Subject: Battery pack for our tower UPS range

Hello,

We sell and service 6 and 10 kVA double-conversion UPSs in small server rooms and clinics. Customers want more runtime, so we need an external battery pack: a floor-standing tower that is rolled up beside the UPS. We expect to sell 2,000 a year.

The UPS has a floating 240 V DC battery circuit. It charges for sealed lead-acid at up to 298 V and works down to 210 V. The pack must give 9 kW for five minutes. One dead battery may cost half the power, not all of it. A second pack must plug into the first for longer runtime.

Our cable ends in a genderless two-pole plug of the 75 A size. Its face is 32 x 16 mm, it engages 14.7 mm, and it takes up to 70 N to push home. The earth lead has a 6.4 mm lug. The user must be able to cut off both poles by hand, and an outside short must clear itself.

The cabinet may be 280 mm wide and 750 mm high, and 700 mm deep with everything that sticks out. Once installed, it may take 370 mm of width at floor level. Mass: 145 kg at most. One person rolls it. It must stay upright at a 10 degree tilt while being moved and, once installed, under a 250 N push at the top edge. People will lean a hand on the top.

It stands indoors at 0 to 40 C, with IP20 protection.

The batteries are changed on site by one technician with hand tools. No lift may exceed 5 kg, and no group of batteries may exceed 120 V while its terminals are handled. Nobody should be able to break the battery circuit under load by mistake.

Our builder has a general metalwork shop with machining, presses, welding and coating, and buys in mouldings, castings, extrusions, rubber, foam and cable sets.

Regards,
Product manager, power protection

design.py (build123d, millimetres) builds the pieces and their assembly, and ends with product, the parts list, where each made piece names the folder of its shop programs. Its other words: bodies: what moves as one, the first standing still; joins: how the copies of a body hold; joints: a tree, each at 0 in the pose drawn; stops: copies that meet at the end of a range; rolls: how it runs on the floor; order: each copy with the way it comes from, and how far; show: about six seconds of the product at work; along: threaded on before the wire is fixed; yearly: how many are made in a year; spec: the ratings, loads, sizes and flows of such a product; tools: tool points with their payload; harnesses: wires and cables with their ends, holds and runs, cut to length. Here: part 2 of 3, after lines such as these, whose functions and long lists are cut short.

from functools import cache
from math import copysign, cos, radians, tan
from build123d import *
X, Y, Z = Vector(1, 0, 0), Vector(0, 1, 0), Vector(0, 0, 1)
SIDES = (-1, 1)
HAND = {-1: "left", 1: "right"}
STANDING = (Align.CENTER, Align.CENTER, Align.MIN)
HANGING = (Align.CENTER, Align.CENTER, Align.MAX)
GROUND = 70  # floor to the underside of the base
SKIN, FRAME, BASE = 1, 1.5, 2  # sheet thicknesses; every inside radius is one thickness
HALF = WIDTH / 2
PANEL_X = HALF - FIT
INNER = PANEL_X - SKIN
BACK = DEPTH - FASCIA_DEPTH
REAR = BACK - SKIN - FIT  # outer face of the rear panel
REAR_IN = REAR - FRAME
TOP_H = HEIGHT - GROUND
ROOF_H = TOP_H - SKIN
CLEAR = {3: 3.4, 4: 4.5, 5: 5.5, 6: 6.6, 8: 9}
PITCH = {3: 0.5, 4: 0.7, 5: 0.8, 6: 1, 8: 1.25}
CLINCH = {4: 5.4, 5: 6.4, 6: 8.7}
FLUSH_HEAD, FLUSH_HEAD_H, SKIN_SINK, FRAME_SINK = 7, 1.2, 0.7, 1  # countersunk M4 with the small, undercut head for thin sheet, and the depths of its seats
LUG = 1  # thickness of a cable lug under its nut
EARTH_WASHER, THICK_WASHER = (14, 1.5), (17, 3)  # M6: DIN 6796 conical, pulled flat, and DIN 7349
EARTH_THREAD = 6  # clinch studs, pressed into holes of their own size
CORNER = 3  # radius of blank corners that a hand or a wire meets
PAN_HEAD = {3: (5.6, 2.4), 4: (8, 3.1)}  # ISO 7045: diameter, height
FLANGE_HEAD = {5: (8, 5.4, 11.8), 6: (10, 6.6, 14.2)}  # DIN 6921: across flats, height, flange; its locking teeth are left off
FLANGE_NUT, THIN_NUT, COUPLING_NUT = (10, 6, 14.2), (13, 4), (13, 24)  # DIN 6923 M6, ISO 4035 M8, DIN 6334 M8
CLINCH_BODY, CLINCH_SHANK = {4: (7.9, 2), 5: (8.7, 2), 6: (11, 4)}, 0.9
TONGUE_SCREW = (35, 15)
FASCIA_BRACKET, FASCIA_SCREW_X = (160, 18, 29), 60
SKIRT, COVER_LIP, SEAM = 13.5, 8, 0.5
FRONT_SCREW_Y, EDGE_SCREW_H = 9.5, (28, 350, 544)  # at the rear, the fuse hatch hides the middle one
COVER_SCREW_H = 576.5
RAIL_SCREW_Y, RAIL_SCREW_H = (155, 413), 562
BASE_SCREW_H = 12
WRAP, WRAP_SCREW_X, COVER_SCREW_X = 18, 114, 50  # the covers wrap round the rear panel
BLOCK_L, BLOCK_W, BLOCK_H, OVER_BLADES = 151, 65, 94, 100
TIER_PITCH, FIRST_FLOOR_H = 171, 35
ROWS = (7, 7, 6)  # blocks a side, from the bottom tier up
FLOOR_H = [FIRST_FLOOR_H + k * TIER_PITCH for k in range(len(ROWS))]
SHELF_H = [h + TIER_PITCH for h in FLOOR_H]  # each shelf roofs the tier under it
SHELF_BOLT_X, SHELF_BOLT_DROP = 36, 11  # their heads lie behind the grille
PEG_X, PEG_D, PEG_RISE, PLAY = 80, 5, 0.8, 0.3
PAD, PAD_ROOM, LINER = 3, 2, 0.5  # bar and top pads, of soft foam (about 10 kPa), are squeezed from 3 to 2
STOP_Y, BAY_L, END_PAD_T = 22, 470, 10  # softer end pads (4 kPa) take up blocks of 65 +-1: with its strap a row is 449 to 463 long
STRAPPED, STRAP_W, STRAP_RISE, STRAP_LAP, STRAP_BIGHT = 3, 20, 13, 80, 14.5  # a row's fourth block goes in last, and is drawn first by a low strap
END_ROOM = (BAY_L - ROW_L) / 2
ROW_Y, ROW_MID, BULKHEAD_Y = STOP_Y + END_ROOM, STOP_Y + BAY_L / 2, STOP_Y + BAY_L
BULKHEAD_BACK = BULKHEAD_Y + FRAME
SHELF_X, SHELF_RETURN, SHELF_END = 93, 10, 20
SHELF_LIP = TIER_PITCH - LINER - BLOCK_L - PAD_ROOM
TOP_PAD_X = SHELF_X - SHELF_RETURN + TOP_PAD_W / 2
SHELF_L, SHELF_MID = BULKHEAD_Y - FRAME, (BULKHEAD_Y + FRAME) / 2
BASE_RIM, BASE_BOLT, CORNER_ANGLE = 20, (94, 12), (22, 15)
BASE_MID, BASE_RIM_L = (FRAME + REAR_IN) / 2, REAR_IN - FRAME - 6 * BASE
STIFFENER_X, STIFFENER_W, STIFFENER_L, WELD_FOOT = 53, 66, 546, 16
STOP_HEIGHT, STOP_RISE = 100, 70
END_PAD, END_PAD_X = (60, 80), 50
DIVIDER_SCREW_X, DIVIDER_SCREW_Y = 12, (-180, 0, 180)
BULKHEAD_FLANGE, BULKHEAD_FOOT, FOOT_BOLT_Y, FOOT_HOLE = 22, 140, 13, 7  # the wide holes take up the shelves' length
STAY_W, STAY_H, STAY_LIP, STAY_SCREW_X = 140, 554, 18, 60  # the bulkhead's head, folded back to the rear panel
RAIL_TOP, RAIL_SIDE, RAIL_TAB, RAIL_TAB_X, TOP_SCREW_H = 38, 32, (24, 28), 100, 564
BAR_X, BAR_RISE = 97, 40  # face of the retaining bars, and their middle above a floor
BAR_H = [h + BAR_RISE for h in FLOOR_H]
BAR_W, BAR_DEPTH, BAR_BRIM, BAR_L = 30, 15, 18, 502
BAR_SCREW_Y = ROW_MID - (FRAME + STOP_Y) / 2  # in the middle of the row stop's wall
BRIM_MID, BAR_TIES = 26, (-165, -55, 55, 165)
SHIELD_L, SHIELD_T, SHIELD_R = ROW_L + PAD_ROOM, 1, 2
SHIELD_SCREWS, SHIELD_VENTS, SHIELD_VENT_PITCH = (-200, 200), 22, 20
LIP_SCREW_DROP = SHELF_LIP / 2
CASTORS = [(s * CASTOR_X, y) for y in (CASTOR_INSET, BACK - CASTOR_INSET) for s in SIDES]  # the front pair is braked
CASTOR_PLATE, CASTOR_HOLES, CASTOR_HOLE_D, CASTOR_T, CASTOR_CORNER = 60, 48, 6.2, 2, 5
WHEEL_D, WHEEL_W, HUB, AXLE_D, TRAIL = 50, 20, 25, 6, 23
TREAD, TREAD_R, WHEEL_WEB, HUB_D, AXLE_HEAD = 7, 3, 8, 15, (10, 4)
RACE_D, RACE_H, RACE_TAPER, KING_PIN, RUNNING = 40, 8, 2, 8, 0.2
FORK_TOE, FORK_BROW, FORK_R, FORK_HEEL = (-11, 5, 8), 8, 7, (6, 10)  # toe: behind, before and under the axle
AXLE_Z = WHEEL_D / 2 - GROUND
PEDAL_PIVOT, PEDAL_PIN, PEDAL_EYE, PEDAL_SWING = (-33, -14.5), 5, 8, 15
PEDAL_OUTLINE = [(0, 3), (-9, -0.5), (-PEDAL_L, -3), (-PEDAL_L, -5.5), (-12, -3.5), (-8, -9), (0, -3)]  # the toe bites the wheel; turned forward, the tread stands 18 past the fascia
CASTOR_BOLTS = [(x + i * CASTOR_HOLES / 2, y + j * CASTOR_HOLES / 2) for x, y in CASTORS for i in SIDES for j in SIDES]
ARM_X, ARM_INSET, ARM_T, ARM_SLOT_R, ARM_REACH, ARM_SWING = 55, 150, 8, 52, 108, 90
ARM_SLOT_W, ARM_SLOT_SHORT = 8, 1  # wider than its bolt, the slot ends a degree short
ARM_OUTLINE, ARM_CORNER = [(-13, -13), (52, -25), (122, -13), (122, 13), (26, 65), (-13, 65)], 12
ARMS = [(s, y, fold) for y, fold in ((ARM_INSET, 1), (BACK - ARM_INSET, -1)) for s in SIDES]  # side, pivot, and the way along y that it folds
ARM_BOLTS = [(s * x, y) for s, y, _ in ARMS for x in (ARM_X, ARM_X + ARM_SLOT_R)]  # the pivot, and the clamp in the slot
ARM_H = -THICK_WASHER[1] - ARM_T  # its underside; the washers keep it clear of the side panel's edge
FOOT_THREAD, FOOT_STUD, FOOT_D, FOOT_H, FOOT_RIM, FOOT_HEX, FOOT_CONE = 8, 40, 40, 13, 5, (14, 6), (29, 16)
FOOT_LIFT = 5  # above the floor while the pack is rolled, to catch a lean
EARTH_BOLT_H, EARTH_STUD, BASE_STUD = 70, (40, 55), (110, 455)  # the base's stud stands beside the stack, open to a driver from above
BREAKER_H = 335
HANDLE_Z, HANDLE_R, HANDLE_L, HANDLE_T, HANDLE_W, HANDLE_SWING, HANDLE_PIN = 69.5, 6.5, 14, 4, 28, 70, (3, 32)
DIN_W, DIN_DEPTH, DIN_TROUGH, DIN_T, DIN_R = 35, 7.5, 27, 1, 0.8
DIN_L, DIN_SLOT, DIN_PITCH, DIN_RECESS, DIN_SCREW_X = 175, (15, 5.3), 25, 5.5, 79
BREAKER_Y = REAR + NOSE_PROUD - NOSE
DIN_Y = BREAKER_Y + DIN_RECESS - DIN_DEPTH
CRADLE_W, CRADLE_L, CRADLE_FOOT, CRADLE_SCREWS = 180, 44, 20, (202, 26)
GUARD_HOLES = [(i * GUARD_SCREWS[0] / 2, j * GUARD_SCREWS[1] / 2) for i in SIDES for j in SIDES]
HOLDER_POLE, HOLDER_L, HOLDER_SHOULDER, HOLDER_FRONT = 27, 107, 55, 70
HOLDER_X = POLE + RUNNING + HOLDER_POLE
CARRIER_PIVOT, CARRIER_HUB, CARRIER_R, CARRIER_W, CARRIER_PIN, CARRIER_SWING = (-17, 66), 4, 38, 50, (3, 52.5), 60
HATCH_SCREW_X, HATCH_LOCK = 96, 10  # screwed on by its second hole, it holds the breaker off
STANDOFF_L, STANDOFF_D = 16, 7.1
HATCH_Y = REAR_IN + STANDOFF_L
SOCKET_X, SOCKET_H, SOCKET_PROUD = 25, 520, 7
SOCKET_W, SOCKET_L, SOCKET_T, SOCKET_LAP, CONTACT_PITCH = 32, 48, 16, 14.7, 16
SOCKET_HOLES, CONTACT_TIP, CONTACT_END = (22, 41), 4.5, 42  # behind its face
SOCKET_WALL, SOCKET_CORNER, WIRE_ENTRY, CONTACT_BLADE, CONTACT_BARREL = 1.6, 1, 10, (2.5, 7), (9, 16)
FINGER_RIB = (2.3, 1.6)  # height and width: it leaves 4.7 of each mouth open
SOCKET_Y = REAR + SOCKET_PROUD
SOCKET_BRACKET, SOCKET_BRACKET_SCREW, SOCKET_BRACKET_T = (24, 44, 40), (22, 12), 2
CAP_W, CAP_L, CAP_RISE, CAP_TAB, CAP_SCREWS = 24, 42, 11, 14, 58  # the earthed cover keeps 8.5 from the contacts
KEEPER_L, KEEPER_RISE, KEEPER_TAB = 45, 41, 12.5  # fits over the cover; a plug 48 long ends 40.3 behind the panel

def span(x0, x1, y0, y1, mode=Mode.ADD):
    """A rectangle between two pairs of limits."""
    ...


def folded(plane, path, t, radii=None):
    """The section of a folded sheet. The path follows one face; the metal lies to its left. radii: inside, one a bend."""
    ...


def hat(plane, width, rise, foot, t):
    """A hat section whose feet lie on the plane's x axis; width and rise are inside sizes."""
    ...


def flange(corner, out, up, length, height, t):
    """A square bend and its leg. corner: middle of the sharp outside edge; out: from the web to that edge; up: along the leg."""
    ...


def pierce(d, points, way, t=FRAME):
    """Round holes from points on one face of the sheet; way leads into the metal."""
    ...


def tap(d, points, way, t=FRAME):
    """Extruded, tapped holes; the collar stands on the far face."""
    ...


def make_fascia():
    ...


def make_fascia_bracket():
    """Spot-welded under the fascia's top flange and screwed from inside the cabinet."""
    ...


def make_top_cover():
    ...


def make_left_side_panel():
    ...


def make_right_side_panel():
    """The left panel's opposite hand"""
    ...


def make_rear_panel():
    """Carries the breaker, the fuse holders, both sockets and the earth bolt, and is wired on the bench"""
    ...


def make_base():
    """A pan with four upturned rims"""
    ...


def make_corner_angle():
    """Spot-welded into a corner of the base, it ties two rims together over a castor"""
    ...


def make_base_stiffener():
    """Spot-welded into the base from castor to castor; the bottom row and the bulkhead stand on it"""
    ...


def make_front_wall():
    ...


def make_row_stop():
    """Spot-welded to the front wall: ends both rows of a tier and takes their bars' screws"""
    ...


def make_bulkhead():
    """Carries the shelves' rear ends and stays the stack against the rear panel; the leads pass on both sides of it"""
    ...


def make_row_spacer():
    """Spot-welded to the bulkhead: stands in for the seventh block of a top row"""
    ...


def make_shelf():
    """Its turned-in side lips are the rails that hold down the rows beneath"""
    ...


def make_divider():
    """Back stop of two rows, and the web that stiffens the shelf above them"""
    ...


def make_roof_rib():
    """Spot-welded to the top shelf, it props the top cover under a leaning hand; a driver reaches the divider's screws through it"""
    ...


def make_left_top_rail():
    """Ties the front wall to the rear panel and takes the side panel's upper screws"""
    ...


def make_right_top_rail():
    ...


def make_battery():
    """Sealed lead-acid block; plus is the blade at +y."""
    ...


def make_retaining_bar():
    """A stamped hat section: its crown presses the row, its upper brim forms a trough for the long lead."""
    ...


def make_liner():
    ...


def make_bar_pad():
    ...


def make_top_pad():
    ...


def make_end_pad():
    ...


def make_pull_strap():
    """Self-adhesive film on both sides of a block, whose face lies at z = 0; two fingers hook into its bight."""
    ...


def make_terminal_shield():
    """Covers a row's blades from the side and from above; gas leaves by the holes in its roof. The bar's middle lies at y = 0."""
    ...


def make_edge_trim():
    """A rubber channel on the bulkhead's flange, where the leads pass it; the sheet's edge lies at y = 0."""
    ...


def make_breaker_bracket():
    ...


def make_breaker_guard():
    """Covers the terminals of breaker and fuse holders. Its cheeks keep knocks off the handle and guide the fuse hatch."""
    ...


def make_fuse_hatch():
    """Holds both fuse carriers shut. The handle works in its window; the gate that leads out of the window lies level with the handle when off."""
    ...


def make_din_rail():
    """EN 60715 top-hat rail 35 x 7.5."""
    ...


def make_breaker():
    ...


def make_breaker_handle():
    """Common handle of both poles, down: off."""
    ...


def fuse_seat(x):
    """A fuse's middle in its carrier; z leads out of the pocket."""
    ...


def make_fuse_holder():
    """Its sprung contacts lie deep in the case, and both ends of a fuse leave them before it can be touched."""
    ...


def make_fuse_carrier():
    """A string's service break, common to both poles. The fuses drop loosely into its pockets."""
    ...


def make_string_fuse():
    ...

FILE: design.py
def make_socket():
    """Size 75 power-pole housings, mating face at z = 0. Half of each nose is a hood with a finger rib, half a grooved tongue for the plug's hood."""
    half, (rib_h, rib_w) = SOCKET_T / 2 - SOCKET_WALL, FINGER_RIB  # half: of a tongue's width, and its thickness
    hood = half + PLAY
    with BuildPart() as housing:
        with BuildSketch(), GridLocations(0, CONTACT_PITCH, 1, 2):
            RectangleRounded(SOCKET_T, CONTACT_PITCH, SOCKET_CORNER)
        extrude(amount=-SOCKET_L)
        with BuildSketch():
            span(0, SOCKET_T, -SOCKET_W, SOCKET_W)
            with GridLocations(0, CONTACT_PITCH, 1, 2):
                span(0, half, -half, half, Mode.SUBTRACT)
                span(half - rib_h, half, -rib_w / 2 - PLAY, rib_w / 2 + PLAY)
        extrude(amount=-SOCKET_LAP, mode=Mode.SUBTRACT)
        with BuildSketch(), GridLocations(0, CONTACT_PITCH, 1, 2):
            span(-hood, PLAY, -hood, hood)
            span(-hood, rib_h - hood, -rib_w / 2, rib_w / 2, Mode.SUBTRACT)
        extrude(amount=-SOCKET_LAP, mode=Mode.SUBTRACT)
        with GridLocations(0, CONTACT_PITCH, 1, 2):
            add(make_socket_contact(), mode=Mode.SUBTRACT)
        with Locations((0, 0, -SOCKET_L)), GridLocations(0, CONTACT_PITCH, 1, 2):
            Box(WIRE_ENTRY, WIRE_ENTRY, SOCKET_L - CONTACT_END, align=STANDING, mode=Mode.SUBTRACT)
        pierce(CLEAR[3], [(-SOCKET_T / 2, 0, -z) for z in SOCKET_HOLES], X, SOCKET_T)
    return housing.part


def make_socket_contact():
    """Silvered blade with its crimp barrel."""
    barrel_d, barrel_l = CONTACT_BARREL
    with BuildPart() as contact:
        with BuildSketch(Plane.XY.offset(-CONTACT_TIP)):
            Rectangle(*CONTACT_BLADE, align=(Align.MIN, Align.CENTER))
        extrude(amount=CONTACT_TIP + barrel_l - CONTACT_END)
        with BuildSketch(Plane.XY.offset(-CONTACT_END)):
            Circle(barrel_d / 2)
        extrude(amount=barrel_l)
    return contact.part


def make_socket_bracket():
    (foot, width, leg), t = SOCKET_BRACKET, SOCKET_BRACKET_T
    with BuildPart() as bracket:
        with BuildSketch(Plane.XZ):
            span(2 * t, foot, -width / 2, width / 2)
        extrude(amount=t)
        add(flange((0, 0, 0), -X, -Y, width, leg, t))
        fillet(bracket.edges().filter_by(Axis.Y).group_by(Axis.X)[-1] + bracket.edges().filter_by(Axis.X).group_by(Axis.Y)[0], CORNER)
        tap(4, [(SOCKET_BRACKET_SCREW[0] - SOCKET_T / 2, 0, s * SOCKET_BRACKET_SCREW[1]) for s in SIDES], -Y, t)
        tap(3, [(0, SOCKET_Y - REAR_IN - y, 0) for y in SOCKET_HOLES], X, t)
    return bracket.part


def make_socket_cover():
    with BuildPart() as cover:
        extrude(hat(Plane.YZ, CAP_L, CAP_RISE, CAP_TAB, SKIN), CAP_W / 2, both=True)
        fillet(cover.edges().filter_by(Axis.Z).group_by(Axis.Z)[0], CORNER)
        pierce(CLEAR[4], [(0, s * CAP_SCREWS / 2) for s in SIDES], Z, SKIN)
    return cover.part


def make_plug_keeper():
    """Holds a plug in its socket, in place of the socket cover; until then it sits on the cover. The plug's wires enter its slot from the side."""
    slot = (CONTACT_PITCH + WIRE_ENTRY) / 2
    with BuildPart() as keeper:
        extrude(hat(Plane.YZ, KEEPER_L, KEEPER_RISE, KEEPER_TAB, SKIN), CAP_W / 2, both=True)
        fillet(keeper.edges().filter_by(Axis.Z).group_by(Axis.Z)[0], CORNER)
        pierce(CLEAR[4], [(0, s * CAP_SCREWS / 2) for s in SIDES], Z, SKIN)
        with BuildSketch(Plane.XY.offset(KEEPER_RISE)):
            span(-WIRE_ENTRY / 2, CAP_W, -slot, slot)
        extrude(amount=SKIN, mode=Mode.SUBTRACT)
    return keeper.part


# ---------------------------------------------------------------- castors: the wheel trails at -x


def make_castor_plate():
    under_fork = -2 * CASTOR_T - RACE_H - RUNNING
    with BuildPart() as plate:
        with BuildSketch():
            RectangleRounded(CASTOR_PLATE, CASTOR_PLATE, CASTOR_CORNER)
            with GridLocations(CASTOR_HOLES, CASTOR_HOLES, 2, 2):
                Circle(CASTOR_HOLE_D / 2, mode=Mode.SUBTRACT)
        extrude(amount=-CASTOR_T)
        with Locations((0, 0, -CASTOR_T)):  # upper ball race
            Cone(RACE_D / 2 - RACE_TAPER, RACE_D / 2 - 2 * RACE_TAPER, (RACE_H - RUNNING) / 2, align=HANGING)
        Cylinder(KING_PIN / 2, -under_fork, align=HANGING)
        with Locations((0, 0, under_fork)):  # the king pin's riveted end
            Cone(KING_PIN / 2, KING_PIN / 2 + CASTOR_T, CASTOR_T, align=HANGING)
    return plate.part


def make_castor_fork(braked=False):
    crown = -CASTOR_T - RACE_H
    outer = HUB / 2 + CASTOR_T
    behind, before, under = FORK_TOE
    heel_x = PEDAL_PIVOT[0] - FORK_HEEL[0]
    with BuildPart() as fork:
        extrude(folded(Plane.YZ, [(outer, -GROUND), (outer, crown), (-outer, crown), (-outer, -GROUND)], CASTOR_T), WHEEL_D, both=True)
        with BuildSketch(Plane.XZ) as leg:
            heel = [(heel_x, crown), (heel_x, crown - FORK_HEEL[1])] if braked else [(-RACE_D / 2, crown)]
            Polygon((behind - TRAIL, AXLE_Z - under), (before - TRAIL, AXLE_Z - under), (RACE_D / 2, crown - FORK_BROW), (RACE_D / 2, crown), *heel, align=None)
            fillet(leg.vertices().group_by(Axis.Y)[0], FORK_R)
        extrude(amount=HUB, both=True, mode=Mode.INTERSECT)
        if braked:
            with BuildSketch():  # the crown is open over the pedal
                span(-WHEEL_D, -RACE_D / 2, -HUB / 2, HUB / 2)
            extrude(amount=-GROUND, mode=Mode.SUBTRACT)
            with BuildSketch(Plane.XZ), Locations(PEDAL_PIVOT):
                Circle(PEDAL_PIN / 2)
            extrude(amount=outer + CASTOR_T / 2, both=True)
        with Locations((0, 0, crown)):  # lower ball race
            Cone(RACE_D / 2 - SEAM, RACE_D / 2 - RACE_TAPER, RACE_H / 2, align=STANDING)
            Cylinder((KING_PIN + RUNNING) / 2, 2 * RACE_H, mode=Mode.SUBTRACT)
        with BuildSketch(Plane.XZ), Locations((-TRAIL, AXLE_Z)):
            Circle(AXLE_D / 2)
        extrude(amount=outer, both=True)
        for s in SIDES:  # head and nut of the axle
            with BuildSketch(Plane.XZ.offset(s * outer)), Locations((-TRAIL, AXLE_Z)):
                RegularPolygon(AXLE_HEAD[0] / 2, 6, major_radius=False)
            extrude(amount=s * AXLE_HEAD[1])
    return fork.part


def make_braked_castor_fork():
    return make_castor_fork(braked=True)


def make_castor_wheel():
    with BuildPart() as wheel:
        with BuildSketch(Plane.XZ):
            Circle(WHEEL_D / 2)
        extrude(amount=WHEEL_W / 2, both=True)
        fillet(wheel.edges().filter_by(GeomType.CIRCLE), TREAD_R)
        for s in SIDES:  # dished to a web
            with BuildSketch(Plane.XZ.offset(s * WHEEL_W / 2)):
                Circle(WHEEL_D / 2 - TREAD)
            extrude(amount=-s * (WHEEL_W - WHEEL_WEB) / 2, mode=Mode.SUBTRACT)
        Cylinder(HUB_D / 2, HUB - 2 * RUNNING, rotation=(90, 0, 0))
        Cylinder((AXLE_D + RUNNING) / 2, HUB, rotation=(90, 0, 0), mode=Mode.SUBTRACT)
    return wheel.part


def make_brake_pedal():
    with BuildPart() as pedal:
        with BuildSketch(Plane.XZ):
            Circle(PEDAL_EYE / 2)
            Polygon(*PEDAL_OUTLINE, align=None)
            Circle((PEDAL_PIN + RUNNING) / 2, mode=Mode.SUBTRACT)
        extrude(amount=HUB / 2 - RUNNING, both=True)
    return pedal.part


# ---------------------------------------------------------------- stabilisers


def make_stabiliser():
    """Swings about the origin. The ends of its slot stop it folded and swung out, and both bolts clamp it. Turned over, it is the other hand."""
    with BuildPart() as arm:
        with BuildSketch() as outline:
            Polygon(*ARM_OUTLINE, align=None)
            fillet(outline.vertices(), ARM_CORNER)
            with BuildLine(mode=Mode.PRIVATE):
                track = CenterArc((0, 0), ARM_SLOT_R, ARM_SLOT_SHORT, ARM_SWING - 2 * ARM_SLOT_SHORT)
            SlotArc(track, ARM_SLOT_W, mode=Mode.SUBTRACT)
        extrude(amount=ARM_T / 2, both=True)
        Hole(CLEAR[6] / 2)
        with Locations((ARM_REACH, 0)):
            Hole(CLEAR[FOOT_THREAD] / 2)
    return arm.part


def make_levelling_foot():
    """A steel stud moulded into a nylon base, with a hexagon for the spanner, whose top lies at z = 0."""
    flats, hex_h = FOOT_HEX
    with BuildPart() as foot:
        with Locations((0, 0, -FOOT_H)):
            Cylinder(FOOT_D / 2, FOOT_RIM, align=STANDING)
        fillet(foot.edges().sort_by(Axis.Z)[-1], CORNER)
        with Locations((0, 0, -hex_h)):
            Cone(FOOT_CONE[0] / 2, FOOT_CONE[1] / 2, FOOT_H - FOOT_RIM - hex_h, align=HANGING)
        with BuildSketch():
            RegularPolygon(flats / 2, 6, major_radius=False)
        extrude(amount=-hex_h)
        add(make_stud(FOOT_THREAD, FOOT_STUD))
    return foot.part


# ---------------------------------------------------------------- standard fasteners


def shank(d, length):
    lead = 0.12 * d
    Cylinder(d / 2, length - lead, align=HANGING)
    with Locations((0, 0, -length)):
        Cone(d / 2 - lead, d / 2, lead, align=STANDING)


def cross_recess(d, top):
    with BuildPart() as recess:
        with Locations((0, 0, top)):
            Cone(0.15 * d, 0.55 * d, 0.5 * d, align=HANGING)
        with BuildSketch(Plane.XY.offset(top)):
            Rectangle(2 * d, d / 4)
            Rectangle(d / 4, 2 * d)
        extrude(amount=-d, mode=Mode.INTERSECT)
    return recess.part


def make_pan_screw(d, length):
    head_d, head_h = PAN_HEAD[d]
    with BuildPart() as screw:
        Cylinder(head_d / 2, head_h, align=STANDING)
        fillet(screw.edges().sort_by(Axis.Z)[-1], 0.55 * head_h)
        shank(d, length)
        add(cross_recess(d, head_h), mode=Mode.SUBTRACT)
    return screw.part


def make_flush_screw(d=4, length=6):
    with BuildPart() as screw:
        Cone(FLUSH_HEAD / 2 - FLUSH_HEAD_H, FLUSH_HEAD / 2, FLUSH_HEAD_H, align=HANGING)
        shank(d, length)
        add(cross_recess(d, 0), mode=Mode.SUBTRACT)
    return screw.part


def hexagon(flats, height, flange_d=0):
    """A chamfered hexagon head, on a flange if it has one."""
    with BuildPart() as head:
        with BuildSketch():
            RegularPolygon(flats / 2, 6, major_radius=False)
        extrude(amount=height)
        Cone(0.475 * flats + height * tan(radians(60)), 0.475 * flats, height, align=STANDING, mode=Mode.INTERSECT)
        if flange_d:
            Cylinder(flange_d / 2, 1, align=STANDING)
            with Locations((0, 0, 1)):
                Cone(flange_d / 2, 0.475 * flats, 1, align=STANDING)
    return head.part


def make_flange_bolt(d, length):
    with BuildPart() as bolt:
        add(hexagon(*FLANGE_HEAD[d]))
        shank(d, length)
    return bolt.part


def make_nut(d, sizes):
    with BuildPart() as nut:
        add(hexagon(*sizes))
        Hole(d / 2)
    return nut.part


def make_washer(outside, t, d=6):
    with BuildPart() as washer:
        Cylinder(outside / 2, t, align=STANDING)
        Hole((d + PLAY) / 2)
    return washer.part


def make_clinch_nut(d):
    body_d, body_h = CLINCH_BODY[d]
    with BuildPart() as nut:
        Cylinder(body_d / 2, body_h, align=STANDING)
        Cylinder(CLINCH[d] / 2, CLINCH_SHANK, align=HANGING)
        Hole(d / 2)
    return nut.part


def make_stud(d, length):
    with BuildPart() as stud:
        Cylinder(d / 2, length, align=STANDING)
        chamfer(stud.edges().sort_by(Axis.Z)[-1], 0.6)
    return stud.part


def make_standoff(d=4):
    with BuildPart() as standoff:
        Cylinder(STANDOFF_D / 2, STANDOFF_L, align=STANDING)
        Hole(d / 2)
    return standoff.part


# ---------------------------------------------------------------- where the fasteners sit

PANEL_SCREWS = [(FRONT_SCREW_Y, h) for h in EDGE_SCREW_H] + [(y, RAIL_SCREW_H) for y in RAIL_SCREW_Y] + [(RAIL_SCREW_Y[0], BASE_SCREW_H)]
TIERS = list(enumerate(SHELF_H, 1))


def pair(x, y, h, way):
    return [((s * x, y, h), way) for s in SIDES]


# For each kind, its groups of seats: a point, and the way that the fastener's own z axis points.
SEATS = {
    "Clinch nut M4": {
        "base": [((s * (INNER - BASE), RAIL_SCREW_Y[0], BASE_SCREW_H), X * -s) for s in SIDES],
        "front wall": [((s * (INNER - FRAME), FRONT_SCREW_Y, h), X * -s) for s in SIDES for h in (*EDGE_SCREW_H, COVER_SCREW_H)],
        **{f"{HAND[s]} rail": [((s * (INNER - FRAME), y, RAIL_SCREW_H), X * -s) for y in RAIL_SCREW_Y] for s in SIDES},
        **{f"divider {n}": [((DIVIDER_SCREW_X, ROW_MID + y, h - 2 * FRAME), -Z) for y in DIVIDER_SCREW_Y] for n, h in TIERS},
        **{f"shelf {n}": [((s * (SHELF_X - FRAME), ROW_MID + y, h - LIP_SCREW_DROP), X * -s) for s in SIDES for y in SHIELD_SCREWS] for n, h in TIERS},
    },
    "Clinch nut M5": {
        "base": pair(BASE_BOLT[0], FRAME + BASE, BASE_BOLT[1], Y) + pair(BASE_BOLT[0], REAR_IN - BASE, BASE_BOLT[1], -Y),
        **{f"{HAND[s]} stiffener": [((s * STIFFENER_X, BULKHEAD_Y + FOOT_BOLT_Y, FIRST_FLOOR_H - BASE), -Z)] for s in SIDES},
        **{f"shelf {n}": pair(SHELF_BOLT_X, 2 * FRAME, h - SHELF_BOLT_DROP, Y) + pair(SHELF_BOLT_X, BULKHEAD_Y - FRAME, h - SHELF_BOLT_DROP, -Y) for n, h in TIERS},
    },
    "Clinch nut M6": {
        "base": [((x, y, BASE), Z) for x, y in CASTOR_BOLTS + ARM_BOLTS],
        "rear panel": [((0, REAR_IN, EARTH_BOLT_H), -Y)],
    },
    "Earth stud M6": {
        "base": [((*BASE_STUD, 0), Z)],
        "rear panel": [((EARTH_STUD[0], REAR, EARTH_STUD[1]), -Y)],
    },
    "Flange nut M6": {"base": [((*BASE_STUD, BASE + LUG), Z)], "rear panel": [((EARTH_STUD[0], REAR_IN - LUG, EARTH_STUD[1]), -Y)]},
    "Flange bolt M6x10": {
        "castors": [((x, y, -CASTOR_T), -Z) for x, y in CASTOR_BOLTS],
        "earth": [((0, REAR + EARTH_WASHER[1], EARTH_BOLT_H), Y)],
    },
    "Flange bolt M5x10": {
        "front wall": pair(BASE_BOLT[0], 0, BASE_BOLT[1], -Y),
        **{f"shelf {n}": pair(SHELF_BOLT_X, 0, h - SHELF_BOLT_DROP, -Y) for n, h in TIERS},
        "bulkhead": [seat for h in SHELF_H for seat in pair(SHELF_BOLT_X, BULKHEAD_BACK, h - SHELF_BOLT_DROP, Y)],
        "bulkhead foot": pair(STIFFENER_X, BULKHEAD_Y + FOOT_BOLT_Y, FIRST_FLOOR_H + FRAME, Z),
        "rear panel": pair(BASE_BOLT[0], REAR, BASE_BOLT[1], Y),
    },
    "Flush screw M4x6": {
        **{f"{HAND[s]} panel": [((s * PANEL_X, y, h), X * s) for y, h in PANEL_SCREWS] for s in SIDES},
        "top cover": [((s * HALF, FRONT_SCREW_Y, COVER_SCREW_H), X * s) for s in SIDES],
        **{f"divider {n}": [((DIVIDER_SCREW_X, ROW_MID + y, h), Z) for y in DIVIDER_SCREW_Y] for n, h in TIERS},
    },
    "Pan screw M4x6": {
        **{f"{HAND[s]} panel": [((s * WRAP_SCREW_X, BACK, h), Y) for h in EDGE_SCREW_H] for s in SIDES},
        "top cover": pair(COVER_SCREW_X, BACK, COVER_SCREW_H, Y),
        "rails front": pair(RAIL_TAB_X, 0, TOP_SCREW_H, -Y),
        "rails rear": pair(RAIL_TAB_X, REAR, TOP_SCREW_H, Y),
        "stay": pair(STAY_SCREW_X, REAR, TOP_SCREW_H, Y),
        "fascia": pair(FASCIA_SCREW_X, FRAME, TOP_SCREW_H, Y) + pair(*TONGUE_SCREW, -SKIN, -Z),
        "bars": [((s * (BAR_X + FRAME), ROW_MID + end * BAR_SCREW_Y, h), X * s) for s in SIDES for h in BAR_H for end in SIDES],
        "shields": [((s * (BAR_X + BAR_DEPTH + SHIELD_T), ROW_MID + y, h - BRIM_MID), X * s) for s in SIDES for h in BAR_H for y in SHIELD_SCREWS],
        "shield roofs": [((s * (SHELF_X + SHIELD_T), ROW_MID + y, h - LIP_SCREW_DROP), X * s) for s in SIDES for h in SHELF_H for y in SHIELD_SCREWS],
        "breaker bracket": [seat for s in SIDES for seat in pair(CRADLE_SCREWS[0] / 2, REAR, BREAKER_H + s * CRADLE_SCREWS[1] / 2, Y)],
        "guard": [((x, REAR + FRAME, BREAKER_H + h), Y) for x, h in GUARD_HOLES],
        "fuse hatch": [((HATCH_SCREW_X, HATCH_Y + FRAME, BREAKER_H), Y)],
        "socket brackets": [seat for s in SIDES for seat in pair(SOCKET_X + SOCKET_BRACKET_SCREW[0], REAR, SOCKET_H + s * SOCKET_BRACKET_SCREW[1], Y)],
        **{f"{HAND[s]} socket cover": [((s * SOCKET_X, REAR + 2 * SKIN, SOCKET_H + end * CAP_SCREWS / 2), Y) for end in SIDES] for s in SIDES},
        "din rail": pair(DIN_SCREW_X, DIN_Y + DIN_T, BREAKER_H, Y),
    },
    "Pan screw M3x20": {f"{HAND[s]} socket": [((s * (SOCKET_X - SOCKET_T / 2), SOCKET_Y - y, SOCKET_H), X * -s) for y in SOCKET_HOLES] for s in SIDES},
    "Standoff M4x16": {"rear panel": [((HATCH_SCREW_X, REAR_IN, BREAKER_H), Y)]},
    "Conical washer M6": {"earth": [((0, REAR, EARTH_BOLT_H), Y)]},
    "Thick washer M6": {"stabilisers": [((x, y, 0), -Z) for x, y in ARM_BOLTS]},
    "Flange bolt M6x20": {"stabilisers": [((x, y, ARM_H), -Z) for x, y in ARM_BOLTS]},
}


def points(kind, *groups):
    return [point for group in groups for point, _ in SEATS[kind][group]]


REAR_TAPS = [(x, 0, h) for x, _, h in points("Pan screw M4x6", "left panel", "right panel", "top cover", "guard", "left socket cover", "right socket cover")]


def fasteners(kind, *groups):
    """Name, point and way of each fastener in these groups."""
    every = [(group, *seat) for group, seats in SEATS[kind].items() for seat in seats]
    return [(f"{kind}-{n}", point, way) for n, (group, point, way) in enumerate(every, 1) if group in groups]


def spot(x, y, h):
    """A point of the cabinet in the product's frame."""
    return Vector(x, y, GROUND + h)


def at(x, y, h):
    return Pos(spot(x, y, h))


def rearward(x, y, h):
    """Places a piece with its z toward the rear and its y up."""
    return Plane(spot(x, y, h), x_dir=-X, z_dir=Y).location


def outward(s, x, y, h):
    """Places a piece on side s with its z outward and its y up."""
    return Plane(spot(s * x, y, h), x_dir=Y * s, z_dir=X * s).location


def seated(kind, part):
    return [Plane(spot(*point), z_dir=way).location * part for _, point, way in fasteners(kind, *SEATS[kind])]


# Blocks stand on end, blades at the top and outward: side, tier, place in the row.
BLOCKS = [(s, tier, k) for s in SIDES for tier, count in enumerate(ROWS) for k in range(count)]
END_PADS = [(s * END_PAD_X, y, h + STOP_RISE) for h, count in zip(FLOOR_H, ROWS) for y in (STOP_Y, ROW_Y + count * BLOCK_W + END_ROOM - END_PAD_T) for s in SIDES]
CORNER_PLACES = [at(s * (INNER - BASE), y, BASE_RIM) * Rot(0, 0, 90 * k) for k, (s, y) in enumerate([(-1, FRAME + BASE), (1, FRAME + BASE), (1, REAR_IN - BASE), (-1, REAR_IN - BASE)])]
CASTOR_PLACES = [at(x, y, 0) * Rot(0, 0, -90) for x, y in CASTORS]
WHEEL_PLACES = [place * Pos(-TRAIL, 0, AXLE_Z) for place in CASTOR_PLACES]
CARRIER_PLACES = [rearward(s * HOLDER_X, BREAKER_Y, BREAKER_H) * Pos(0, *CARRIER_PIVOT) for s in SIDES]
FUSE_PLACES = [place * fuse_seat(s * HOLDER_POLE / 2) for place in CARRIER_PLACES for s in SIDES]  # plus, then minus
FUSE_WAY = Plane(FUSE_PLACES[0]).z_dir
ARM_PLACES = [Plane(spot(s * ARM_X, y, ARM_H + ARM_T / 2), x_dir=Y * fold, z_dir=Z * -s * fold).location for s, y, fold in ARMS]
POST_PLACES = [at(s * ARM_X, y + fold * ARM_REACH, ARM_H - COUPLING_NUT[1]) for s, y, fold in ARMS]
FOOT_PLACES = [Pos(s * ARM_X, y + fold * ARM_REACH, FOOT_LIFT + FOOT_H) for s, y, fold in ARMS]
PEDAL_PLACES = [place * Pos(PEDAL_PIVOT[0], 0, PEDAL_PIVOT[1]) for place in CASTOR_PLACES[:2]]


def block_y(k):
    """The middle of a row's block k: those beside the strapped one stand off by the strap's film."""
    return ROW_Y + (k + 0.5) * BLOCK_W + LINER * ((k > STRAPPED) - (k < STRAPPED))


def block_place(s, tier, k):
    return outward(s, FRAME / 2, block_y(k), FLOOR_H[tier] + LINER + BLOCK_L / 2) * Rot(0, 0, 90)


if __name__ == "__main__":
    stiffener, row_stop, row_spacer, shelf, divider = make_base_stiffener(), make_row_stop(), make_row_spacer(), make_shelf(), make_divider()
    battery, bar, liner, bar_pad, end_pad, shield = make_battery(), make_retaining_bar(), make_liner(), make_bar_pad(), make_end_pad(), make_terminal_shield()
    corner_angle, top_pad, trim, strap = make_corner_angle(), make_top_pad(), make_edge_trim(), make_pull_strap()
    holder, carrier, fuse = make_fuse_holder(), make_fuse_carrier(), make_string_fuse()
    arm, post, foot, lock_nut = make_stabiliser(), make_nut(FOOT_THREAD, COUPLING_NUT), make_levelling_foot(), make_nut(FOOT_THREAD, THIN_NUT)
    socket, contact, socket_bracket, socket_cover, keeper = make_socket(), make_socket_contact(), make_socket_bracket(), make_socket_cover(), make_plug_keeper()
    plate, fork, braked_fork, wheel, pedal = make_castor_plate(), make_castor_fork(), make_braked_castor_fork(), make_castor_wheel(), make_brake_pedal()
    assembly = Compound(children=[
        at(0, 0, 0) * make_base(),  # Base-1
        *[place * corner_angle for place in CORNER_PLACES],  # Corner angle
        *[at(s * STIFFENER_X, BASE_MID, BASE) * stiffener for s in SIDES],  # Base stiffener
        at(0, 0, 0) * make_front_wall(),  # Front wall-1
        *[at(0, FRAME, h + STOP_RISE) * row_stop for h in FLOOR_H],  # Row stop
        at(0, BULKHEAD_Y, 0) * make_bulkhead(),  # Bulkhead-1
        *[at(s * END_PAD_X, BULKHEAD_Y, FLOOR_H[-1] + STOP_RISE) * row_spacer for s in SIDES],  # Row spacer
        *[at(s * (BAR_X - FRAME / 2), BULKHEAD_Y + BULKHEAD_FLANGE, (FIRST_FLOOR_H + STAY_H) / 2) * trim for s in SIDES],  # Edge trim
        *[at(0, SHELF_MID, h) * shelf for h in SHELF_H],  # Shelf
        *[at(0, ROW_MID, h - FRAME) * divider for h in SHELF_H],  # Divider
        at(0, ROW_MID, SHELF_H[-1]) * make_roof_rib(),  # Roof rib-1
        at(-INNER, 0, ROOF_H) * make_left_top_rail(),  # Left top rail-1
        at(INNER, 0, ROOF_H) * make_right_top_rail(),  # Right top rail-1
        at(0, 0, 0) * make_fascia(),  # Fascia-1
        at(0, 0, ROOF_H) * make_fascia_bracket(),  # Fascia bracket-1
        at(0, 0, TOP_H) * make_top_cover(),  # Top cover-1
        at(-PANEL_X, 0, 0) * make_left_side_panel(),  # Left side panel-1
        at(PANEL_X, 0, 0) * make_right_side_panel(),  # Right side panel-1
        at(0, REAR, 0) * make_rear_panel(),  # Rear panel-1
        *[block_place(*place) * battery for place in BLOCKS],  # Battery
        *[outward(s, FRAME / 2 + BLOCK_H, block_y(STRAPPED), h + STRAP_RISE) * strap for s in SIDES for h in FLOOR_H],  # Pull strap
        *[at(s * (SHELF_X + FRAME) / 2, ROW_MID, h) * liner for s in SIDES for h in FLOOR_H],  # Liner
        *[at(s * TOP_PAD_X, ROW_MID, h - SHELF_LIP - PAD) * Rot(0, 0, 90) * top_pad for h in SHELF_H for s in SIDES],  # Top pad
        *[rearward(*place) * end_pad for place in END_PADS],  # End pad
        *[outward(s, BAR_X, ROW_MID, h) * bar for s in SIDES for h in BAR_H],  # Retaining bar
        *[outward(s, BAR_X - PAD, ROW_MID, h) * bar_pad for s in SIDES for h in BAR_H],  # Bar pad
        *[outward(s, BAR_X + BAR_DEPTH, ROW_MID, h) * shield for s in SIDES for h in BAR_H],  # Terminal shield
        *[rearward(s * HOLDER_X, BREAKER_Y, BREAKER_H) * holder for s in SIDES],  # Fuse holder
        *[place * carrier for place in CARRIER_PLACES],  # Fuse carrier
        *[place * fuse for place in FUSE_PLACES],  # String fuse
        rearward(0, HATCH_Y, BREAKER_H) * make_fuse_hatch(),  # Fuse hatch-1
        at(0, REAR_IN, BREAKER_H) * make_breaker_bracket(),  # Breaker bracket-1
        rearward(0, DIN_Y, BREAKER_H) * make_din_rail(),  # DIN rail-1
        rearward(0, BREAKER_Y, BREAKER_H) * make_breaker(),  # Breaker-1
        rearward(0, BREAKER_Y + HANDLE_Z, BREAKER_H) * make_breaker_handle(),  # Breaker handle-1
        rearward(0, REAR, BREAKER_H) * make_breaker_guard(),  # Breaker guard-1
        *[at(s * (SOCKET_X + SOCKET_T / 2), REAR_IN, SOCKET_H) * Rot(0, 90 - 90 * s, 0) * socket_bracket for s in SIDES],  # Socket bracket
        *[rearward(s * SOCKET_X, SOCKET_Y, SOCKET_H) * socket for s in SIDES],  # Socket
        *[rearward(s * SOCKET_X, SOCKET_Y, SOCKET_H + pole * CONTACT_PITCH / 2) * contact for s in SIDES for pole in SIDES],  # Socket contact
        *[rearward(s * SOCKET_X, REAR, SOCKET_H) * socket_cover for s in SIDES],  # Socket cover
        *[rearward(s * SOCKET_X, REAR + SKIN, SOCKET_H) * keeper for s in SIDES],  # Plug keeper
        *[place * plate for place in CASTOR_PLACES[:2]],  # Braked castor plate
        *[place * braked_fork for place in CASTOR_PLACES[:2]],  # Braked castor fork
        *[place * wheel for place in WHEEL_PLACES[:2]],  # Braked castor wheel
        *[place * pedal for place in PEDAL_PLACES],  # Brake pedal
        *[place * plate for place in CASTOR_PLACES[2:]],  # Castor plate
        *[place * fork for place in CASTOR_PLACES[2:]],  # Castor fork
        *[place * wheel for place in WHEEL_PLACES[2:]],  # Castor wheel
        *[place * arm for place in ARM_PLACES],  # Stabiliser
        *[place * post for place in POST_PLACES],  # Coupling nut M8
        *[place * foot for place in FOOT_PLACES],  # Levelling foot
        *[place * Pos(0, 0, -THIN_NUT[1]) * lock_nut for place in POST_PLACES],  # Lock nut M8
        *seated("Clinch nut M4", make_clinch_nut(4)),  # Clinch nut M4
        *seated("Clinch nut M5", make_clinch_nut(5)),  # Clinch nut M5
        *seated("Clinch nut M6", make_clinch_nut(6)),  # Clinch nut M6
        *seated("Earth stud M6", make_stud(EARTH_THREAD, 15)),  # Earth stud M6
        *seated("Standoff M4x16", make_standoff()),  # Standoff M4x16
        *seated("Flange bolt M5x10", make_flange_bolt(5, 10)),  # Flange bolt M5x10
        *seated("Flange bolt M6x10", make_flange_bolt(6, 10)),  # Flange bolt M6x10
        *seated("Flange bolt M6x20", make_flange_bolt(6, 20)),  # Flange bolt M6x20
        *seated("Flush screw M4x6", make_flush_screw()),  # Flush screw M4x6
        *seated("Pan screw M3x20", make_pan_screw(3, 20)),  # Pan screw M3x20
        *seated("Pan screw M4x6", make_pan_screw(4, 6)),  # Pan screw M4x6
        *seated("Conical washer M6", make_washer(*EARTH_WASHER)),  # Conical washer M6
        *seated("Thick washer M6", make_washer(*THICK_WASHER)),  # Thick washer M6
        *seated("Flange nut M6", make_nut(6, FLANGE_NUT)),  # Flange nut M6
    ])


# ---------------------------------------------------------------- the product

BLACK = "#353438 paint"
COATED, GALVANISED = ("steel DC01", BLACK), ("galvanised steel DX51D", "zinc steel")
MADE = {
    COATED: ["Fascia", "Fascia bracket", "Top cover", "Left side panel", "Right side panel", "Rear panel", "Base", "Corner angle", "Base stiffener", "Front wall", "Row stop", "Breaker guard", "Socket cover", "Plug keeper", "Fuse hatch"],
    GALVANISED: ["Bulkhead", "Row spacer", "Shelf", "Divider", "Roof rib", "Left top rail", "Right top rail", "Retaining bar", "Breaker bracket", "Socket bracket"],
    ("mild steel S235", BLACK): ["Stabiliser"],
    ("PC V0", "black plastic"): ["Liner"],
    ("PC V0", "clear"): ["Terminal shield", "Pull strap"],
    ("rubber EPDM", "black rubber"): ["Edge trim"],
    ("foam", "black rubber"): ["Bar pad", "Top pad", "End pad"],
}
BREAKER_UNIT = "DC circuit breaker 2-pole C63, 63 A 440 V DC 6 kA, non-polarised, for 35 mm rail"
HOLDER_UNIT = "modular fuse holder 2-pole 14x51 with tilting carrier, 50 A 440 V DC, IP20 shut and open, for 35 mm rail"
SOCKET_UNIT = "two-pole battery connector, finger-proof power poles size 75, 75 A 600 V, contacts for AWG6"
CASTOR_UNIT = "swivel castor, 50 x 20 nylon, plate 60 x 60, 70 high, 70 kg"
BRAKED_UNIT = "swivel castor with brake, swivel radius 85 over the pedal, 50 x 20 nylon, plate 60 x 60, 70 high, 70 kg"


def unit(name, material, finish, grams):
    return {"bought": name, "material": material, "finish": finish, "grams": grams}


def thread(d, start, end):
    return {"male": end < 0, "d": d, "pitch": PITCH[d], "from": [0, 0, start], "to": [0, 0, end]}


def threaded(name, grams, d, start, end, finish="zinc steel"):
    return {**unit(name, "steel", finish, grams), "threads": [thread(d, start, end)]}

PIECES = {
    **{name: {"folder": name.lower().replace(" ", "_"), "material": material, "finish": finish} for (material, finish), names in MADE.items() for name in names},
    "Battery": unit("sealed lead-acid battery 12 V 9 Ah, AGM, 151 x 65 x 94, F2 blades", "ABS", "#3c3e42 plastic", 2300),
    "String fuse": unit("cartridge fuse 14x51 gG 32 A 440 V DC", "ceramic", "white ceramic", 21),
    "Fuse holder": unit(HOLDER_UNIT, "PA6-GF30 V0", "light grey plastic", 170),
    "Fuse carrier": unit(HOLDER_UNIT, "PA6-GF30 V0", "grey plastic", 30),
    "Breaker": unit(BREAKER_UNIT, "PA6-GF30 V0", "light grey plastic", 235),
    "Breaker handle": unit(BREAKER_UNIT, "PA6-GF30 V0", "blue plastic", 5),
    "DIN rail": unit("top-hat rail EN 60715 35 x 7.5, slotted, 175 long", "steel", "zinc steel", 58),
    "Socket": unit(SOCKET_UNIT, "PC V0", "grey plastic", 18),
    "Socket contact": unit(SOCKET_UNIT, "copper", "silver", 7),
    "Braked castor plate": unit(BRAKED_UNIT, "steel", "zinc steel", 86),
    "Braked castor fork": unit(BRAKED_UNIT, "steel", "zinc steel", 111),
    "Braked castor wheel": unit(BRAKED_UNIT, "PA6", "black plastic", 26),
    "Brake pedal": unit(BRAKED_UNIT, "steel", "black paint", 40),
    "Castor plate": unit(CASTOR_UNIT, "steel", "zinc steel", 86),
    "Castor fork": unit(CASTOR_UNIT, "steel", "zinc steel", 93),
    "Castor wheel": unit(CASTOR_UNIT, "PA6", "black plastic", 26),
    **{f"Clinch nut M{d}": {"bought": f"CLINCH M{d}"} for d in CLINCH},
    "Earth stud M6": {"bought": "STUD M6x15"},
    "Standoff M4x16": {"bought": "STANDOFF M4x16"},
    **{f"Pan screw {size}": {"bought": f"ISO7045 {size}"} for size in ("M3x20", "M4x6")},
    "Levelling foot": {**unit("levelling foot, fixed base M8 x 40, base 40, 120 kg", "steel", "black plastic", 23), "threads": [{**thread(FOOT_THREAD, 0, FOOT_STUD), "male": True}]},
    "Coupling nut M8": threaded("hexagon coupling nut M8 x 24, DIN 6334, unplated mild steel", 18, FOOT_THREAD, 0, COUPLING_NUT[1], BLACK),
    "Lock nut M8": {"bought": "ISO4035 M8"},
    "Conical washer M6": unit("conical spring washer M6, DIN 6796, zinc flake", "spring steel", "zinc steel", 1.4),
    "Thick washer M6": unit("thick washer M6, 17 x 3, DIN 7349, zinc plated", "steel", "zinc steel", 4.6),
    "Flush screw M4x6": threaded("countersunk screw M4 x 6, undercut head 7 x 1.2, cross recess, black zinc", 0.7, 4, -FLUSH_HEAD_H, -6, "blackened steel"),
    "Flange bolt M5x10": threaded("serrated hex flange bolt M5 x 10, class 8.8, zinc plated, DIN 6921", 4.2, 5, -1.6, -10),
    "Flange bolt M6x10": threaded("serrated hex flange bolt M6 x 10, class 8.8, zinc plated, DIN 6921", 7.1, 6, -2, -10),
    "Flange bolt M6x20": threaded("serrated hex flange bolt M6 x 20, class 8.8, zinc plated, DIN 6921", 8.9, 6, -2, -20),
    "Flange nut M6": threaded("serrated flange nut M6, class 8, zinc plated, DIN 6923", 3.8, 6, 0, 6),
}


def copies(piece, count):
    return [f"{piece}-{n}" for n in range(1, count + 1)]


def named(kind, *groups):
    return [name for name, _, _ in fasteners(kind, *groups)]


def block(s, tier, k):
    return f"Battery-{BLOCKS.index((s, tier, k)) + 1}"


def put(names, way, travel):
    return {"put": names, "from": way, "travel": travel}


def fasten(kind, *groups, travel=14, sense=1):
    """The steps that fit these fasteners, one for each way that they come from. Studs come from behind: sense -1."""
    ways = {}
    for name, _, way in fasteners(kind, *groups):
        ways.setdefault(tuple(way * sense), []).append(name)
    return [put(names, way, travel) for way, names in ways.items()]


def built(name, first, *steps):
    return {"group": name, "steps": [{"put": first}, *steps]}


ROW_LIST = list(enumerate([(s, tier) for s in SIDES for tier in range(len(ROWS))], 1))
HOSTS = {
    "base": "Base-1", "front wall": "Front wall-1", "rear panel": "Rear panel-1", "bulkhead": "Bulkhead-1",
    "left rail": "Left top rail-1", "right rail": "Right top rail-1", "left stiffener": "Base stiffener-1", "right stiffener": "Base stiffener-2",
    **{f"{piece.lower()} {n}": f"{piece}-{n}" for piece in ("Shelf", "Divider") for n, _ in TIERS},
}
PAD_HOSTS = [host for n, _ in TIERS for host in [f"Row stop-{n}"] * 2 + (["Bulkhead-1"] * 2 if ROWS[n - 1] == max(ROWS) else copies("Row spacer", 2))]
PADS = dict(zip(copies("End pad", len(END_PADS)), PAD_HOSTS))
FRONT_PADS = [pad for pad, host in PADS.items() if host.startswith("Row stop")]
JOINS = [
    # Spot welds
    *[[name, "Base-1", "weld"] for name in copies("Corner angle", 4) + copies("Base stiffener", 2)],
    *[[name, "Front wall-1", "weld"] for name in copies("Row stop", 3)],
    *[[name, "Bulkhead-1", "weld"] for name in copies("Row spacer", 2)],
    ["Fascia bracket-1", "Fascia-1", "weld"], ["Roof rib-1", f"Shelf-{len(ROWS)}", "weld"],
    # TIG fillet welds, in a jig that centres the nut on its hole
    *[[post, arm, "weld"] for post, arm in zip(copies("Coupling nut M8", len(ARMS)), copies("Stabiliser", len(ARMS)))],
    # Self-clinching fasteners: no interference fit, the press squeezes the sheet into their undercut
    *[[name, HOSTS[group], "press"] for kind in ("Clinch nut M4", "Clinch nut M5", "Clinch nut M6", "Earth stud M6", "Standoff M4x16") for group in SEATS[kind] for name in named(kind, group)],
    # Self-adhesive pads, film and trim
    *[[pad, host, "glue"] for pad, host in PADS.items()],
    *[[f"Top pad-{2 * n - k}", f"Shelf-{n}", "glue"] for n, _ in TIERS for k in (1, 0)],
    *[[f"Bar pad-{n}", f"Retaining bar-{n}", "glue"] for n, _ in ROW_LIST],
    *[[f"Liner-{n}", f"Shelf-{tier}" if tier else f"Base stiffener-{1 + (s > 0)}", "glue"] for n, (s, tier) in ROW_LIST],
    *[[name, "Bulkhead-1", "glue"] for name in copies("Edge trim", 2)],
    *[[f"Pull strap-{n}", block(s, tier, STRAPPED), "glue"] for n, (s, tier) in ROW_LIST],
]

# What moves: castors, brakes, stabilisers, the breaker's handle, the covers that are unscrewed in use and service, and the fuses.
BODIES, JOINTS, STOPS = {"cabinet": []}, [], []
CORNERS = ("front left", "front right", "rear left", "rear right")
CASTOR_COPIES = []
for corner, kind, n, swivel, axle in zip(CORNERS, ["Braked castor"] * 2 + ["Castor"] * 2, (1, 2, 1, 2), CASTOR_PLACES, WHEEL_PLACES):
    CASTOR_COPIES.append([f"{kind} {piece}-{n}" for piece in ("plate", "fork", "wheel")])
    BODIES |= {f"{corner} {piece}": [f"{kind} {piece}-{n}"] for piece in ("fork", "wheel")}
    JOINTS += [
        {"name": f"{corner} swivel", "type": "hinge", "on": "cabinet", "moves": f"{corner} fork", "at": swivel.position, "axis": Z},
        {"name": f"{corner} wheel", "type": "hinge", "on": f"{corner} fork", "moves": f"{corner} wheel", "at": axle.position, "axis": X},
    ]
    if kind == "Braked castor":
        CASTOR_COPIES[-1].append(f"Brake pedal-{n}")
        BODIES[f"{corner} pedal"] = [f"Brake pedal-{n}"]
        JOINTS.append({"name": f"{corner} brake", "type": "hinge", "on": f"{corner} fork", "moves": f"{corner} pedal", "at": PEDAL_PLACES[n - 1].position, "axis": -X,
                       "range": [0, PEDAL_SWING], "holds_by": [f"Brake pedal-{n}", f"{kind} fork-{n}"]})
FOOT_TURN = FOOT_LIFT / PITCH[FOOT_THREAD] * 360
for n, (corner, (s, _, fold), pivot, stud) in enumerate(zip(CORNERS, ARMS, ARM_PLACES, POST_PLACES), 1):
    swung, lowered, locked = (f"{corner} {part}" for part in ("stabiliser", "foot", "lock nut"))
    clamp = [f"Flange bolt M6x20-{2 * n}", f"Stabiliser-{n}"]
    on_stud = {"type": "screw", "at": stud.position, "pitch": PITCH[FOOT_THREAD], "range": [0, FOOT_TURN]}
    BODIES |= {swung: [f"Stabiliser-{n}", f"Coupling nut M8-{n}"], lowered: [f"Levelling foot-{n}"], locked: [f"Lock nut M8-{n}"]}
    JOINTS += [
        {"name": swung, "type": "hinge", "on": "cabinet", "moves": swung, "at": pivot.position, "axis": Z * -s * fold, "range": [0, ARM_SWING], "holds_by": clamp},
        {"name": lowered, "on": swung, "moves": lowered, "axis": -Z, **on_stud},
        {"name": locked, "on": lowered, "moves": locked, "axis": Z, **on_stud, "after": {lowered: FOOT_TURN}},
    ]
    STOPS += [{"joint": swung, "at": end, "between": clamp} for end in (0, ARM_SWING)]
BODIES["breaker handle"] = ["Breaker handle-1"]
JOINTS.append({"name": "breaker", "type": "hinge", "on": "cabinet", "moves": "breaker handle", "at": spot(0, BREAKER_Y + HANDLE_Z, BREAKER_H), "axis": X,
               "range": [0, HANDLE_SWING], "holds_by": ["Breaker handle-1", "Breaker-1"]})
STOPS += [{"joint": "breaker", "at": end, "between": ["Breaker handle-1", "Breaker-1"]} for end in (0, HANDLE_SWING)]


def screwed_cover(name, copy, way, travel, interlock=None):
    """Lists a cover that comes off once its screws are out, and gives the turns that take them out."""
    undone = {}
    for kind in ("Flush screw M4x6", "Pan screw M4x6"):
        for screw, point, axis in fasteners(kind, name):
            joint = f"{name} screw {len(undone) + 1}"
            undone[joint] = 12 * 360
            BODIES[joint] = [screw]
            JOINTS.append({"name": joint, "type": "screw", "on": "cabinet", "moves": joint, "at": spot(*point), "axis": axis, "pitch": PITCH[4], "range": [0, undone[joint]], "comes_out": True})
    BODIES[name] = [copy]
    JOINTS.append({"name": name, "type": "slide", "on": "cabinet", "moves": name, "at": spot(*point), "axis": way, "range": [0, travel], "after": undone | (interlock or {}), "comes_out": True})
    return undone


CAP_AWAY, PANEL_AWAY, HATCH_AWAY, FUSE_AWAY = 60, 450, 240, 70
UNDO_SOCKET = [screwed_cover(f"{HAND[s]} socket cover", f"Socket cover-{n}", Y, CAP_AWAY) for n, s in enumerate(SIDES, 1)]
for n, s in enumerate(SIDES, 1):
    BODIES[f"{HAND[s]} socket cover"].append(f"Plug keeper-{n}")  # under the same screws
UNDO_HATCH = screwed_cover("fuse hatch", "Fuse hatch-1", X, HATCH_AWAY, {"breaker": 0})
UNCOVERED = UNDO_HATCH | {"breaker": 0, "fuse hatch": HATCH_AWAY}
UNDO_PANEL = [screwed_cover(f"{HAND[s]} panel", f"{HAND[s].title()} side panel-1", X * s, PANEL_AWAY, UNCOVERED) for s in SIDES]
FUSES = [f"{HAND[s]} {polarity} fuse" for s in SIDES for polarity in ("plus", "minus")]
for n, (s, pivot) in enumerate(zip(SIDES, CARRIER_PLACES), 1):
    name = f"{HAND[s]} carrier"
    BODIES[name] = [f"Fuse carrier-{n}"]
    JOINTS.append({"name": name, "type": "hinge", "on": "cabinet", "moves": name, "at": pivot.position, "axis": -X, "range": [0, CARRIER_SWING],
                   "after": UNCOVERED, "holds_by": [f"Fuse carrier-{n}", f"Fuse holder-{n}"]})
    for k in (2 * n - 2, 2 * n - 1):
        BODIES[FUSES[k]] = [f"String fuse-{k + 1}"]
        JOINTS.append({"name": FUSES[k], "type": "slide", "on": name, "moves": FUSES[k], "at": FUSE_PLACES[k].position, "axis": FUSE_WAY,
                       "range": [0, FUSE_AWAY], "after": UNCOVERED | {name: CARRIER_SWING}, "comes_out": True, "loose": True})

ORDER = [
    # Base on its castors and stabilisers
    *[step for n, corner in enumerate(CORNERS, 1) for step in (
        built(f"{corner} foot", [f"Levelling foot-{n}"], put([f"Lock nut M8-{n}"], Z, 45)),
        built(f"{corner} stabiliser", [f"Stabiliser-{n}"], put([f"Coupling nut M8-{n}"], -Z, 10), put([f"@{corner} foot"], -Z, 45)))],
    *[built(name, [HOSTS[name]], *fasten("Clinch nut M5", name, travel=40)) for name in ("left stiffener", "right stiffener")],
    built("base", ["Base-1"], put(copies("Corner angle", 4), Z, 25),
          *fasten("Clinch nut M4", "base", travel=5), *fasten("Clinch nut M5", "base", travel=5), *fasten("Clinch nut M6", "base", travel=40),
          *fasten("Earth stud M6", "base", travel=18, sense=-1), put(["@left stiffener"], Z, 40), put(["@right stiffener"], Z, 40),
          *[put(names, -Z, 30) for names in CASTOR_COPIES], *fasten("Flange bolt M6x10", "castors"),
          *fasten("Thick washer M6", "stabilisers"), *[put([f"@{corner} stabiliser"], -Z, 30) for corner in CORNERS], *fasten("Flange bolt M6x20", "stabilisers", travel=GROUND)),
    {"put": ["@base"]},
    # Frame
    built("front wall", ["Front wall-1"], put(copies("Row stop", 3), Y, 30), *fasten("Clinch nut M4", "front wall", travel=5), put(FRONT_PADS, Y, 10)),
    put(["@front wall"], -Y, 40), *fasten("Flange bolt M5x10", "front wall"),
    *[step for n, _ in TIERS for step in (
        built(f"divider {n}", [f"Divider-{n}"], *fasten("Clinch nut M4", f"divider {n}", travel=5)),
        built(f"shelf {n}", [f"Shelf-{n}"], *[put(["Roof rib-1"], Z, 10)] * (n == len(ROWS)),
              *fasten("Clinch nut M4", f"shelf {n}", travel=12), *fasten("Clinch nut M5", f"shelf {n}", travel=5),
              put([f"@divider {n}"], -Z, 30), *fasten("Flush screw M4x6", f"divider {n}", travel=45), put([f"Top pad-{2 * n - 1}", f"Top pad-{2 * n}"], -Z, 10)),
        put([f"@shelf {n}"], Y, BACK), *fasten("Flange bolt M5x10", f"shelf {n}"))],
    built("bulkhead", ["Bulkhead-1"], put(copies("Row spacer", 2), -Y, 20), put([pad for pad in PADS if pad not in FRONT_PADS], -Y, 10), put(copies("Edge trim", 2), Y, 10)),
    {"put": ["@bulkhead"], "path": [Y * 6, Z * 25, Y * 160]}, *fasten("Flange bolt M5x10", "bulkhead"),
    {"put": named("Flange bolt M5x10", "bulkhead foot"), "path": [Z * 40, Y * 120]},
    # The rear panel is built and wired on the bench, with its leads hanging free
    *[step for n, s in enumerate(SIDES, 1) for step in (  # the fuses drop into the open carrier, which is then shut
        built(f"{HAND[s]} carrier", [f"Fuse carrier-{n}"], put([f"String fuse-{2 * n - 1}", f"String fuse-{2 * n}"], FUSE_WAY, FUSE_AWAY)),
        built(f"{HAND[s]} fuse holder", [f"Fuse holder-{n}", f"@{HAND[s]} carrier"]))],
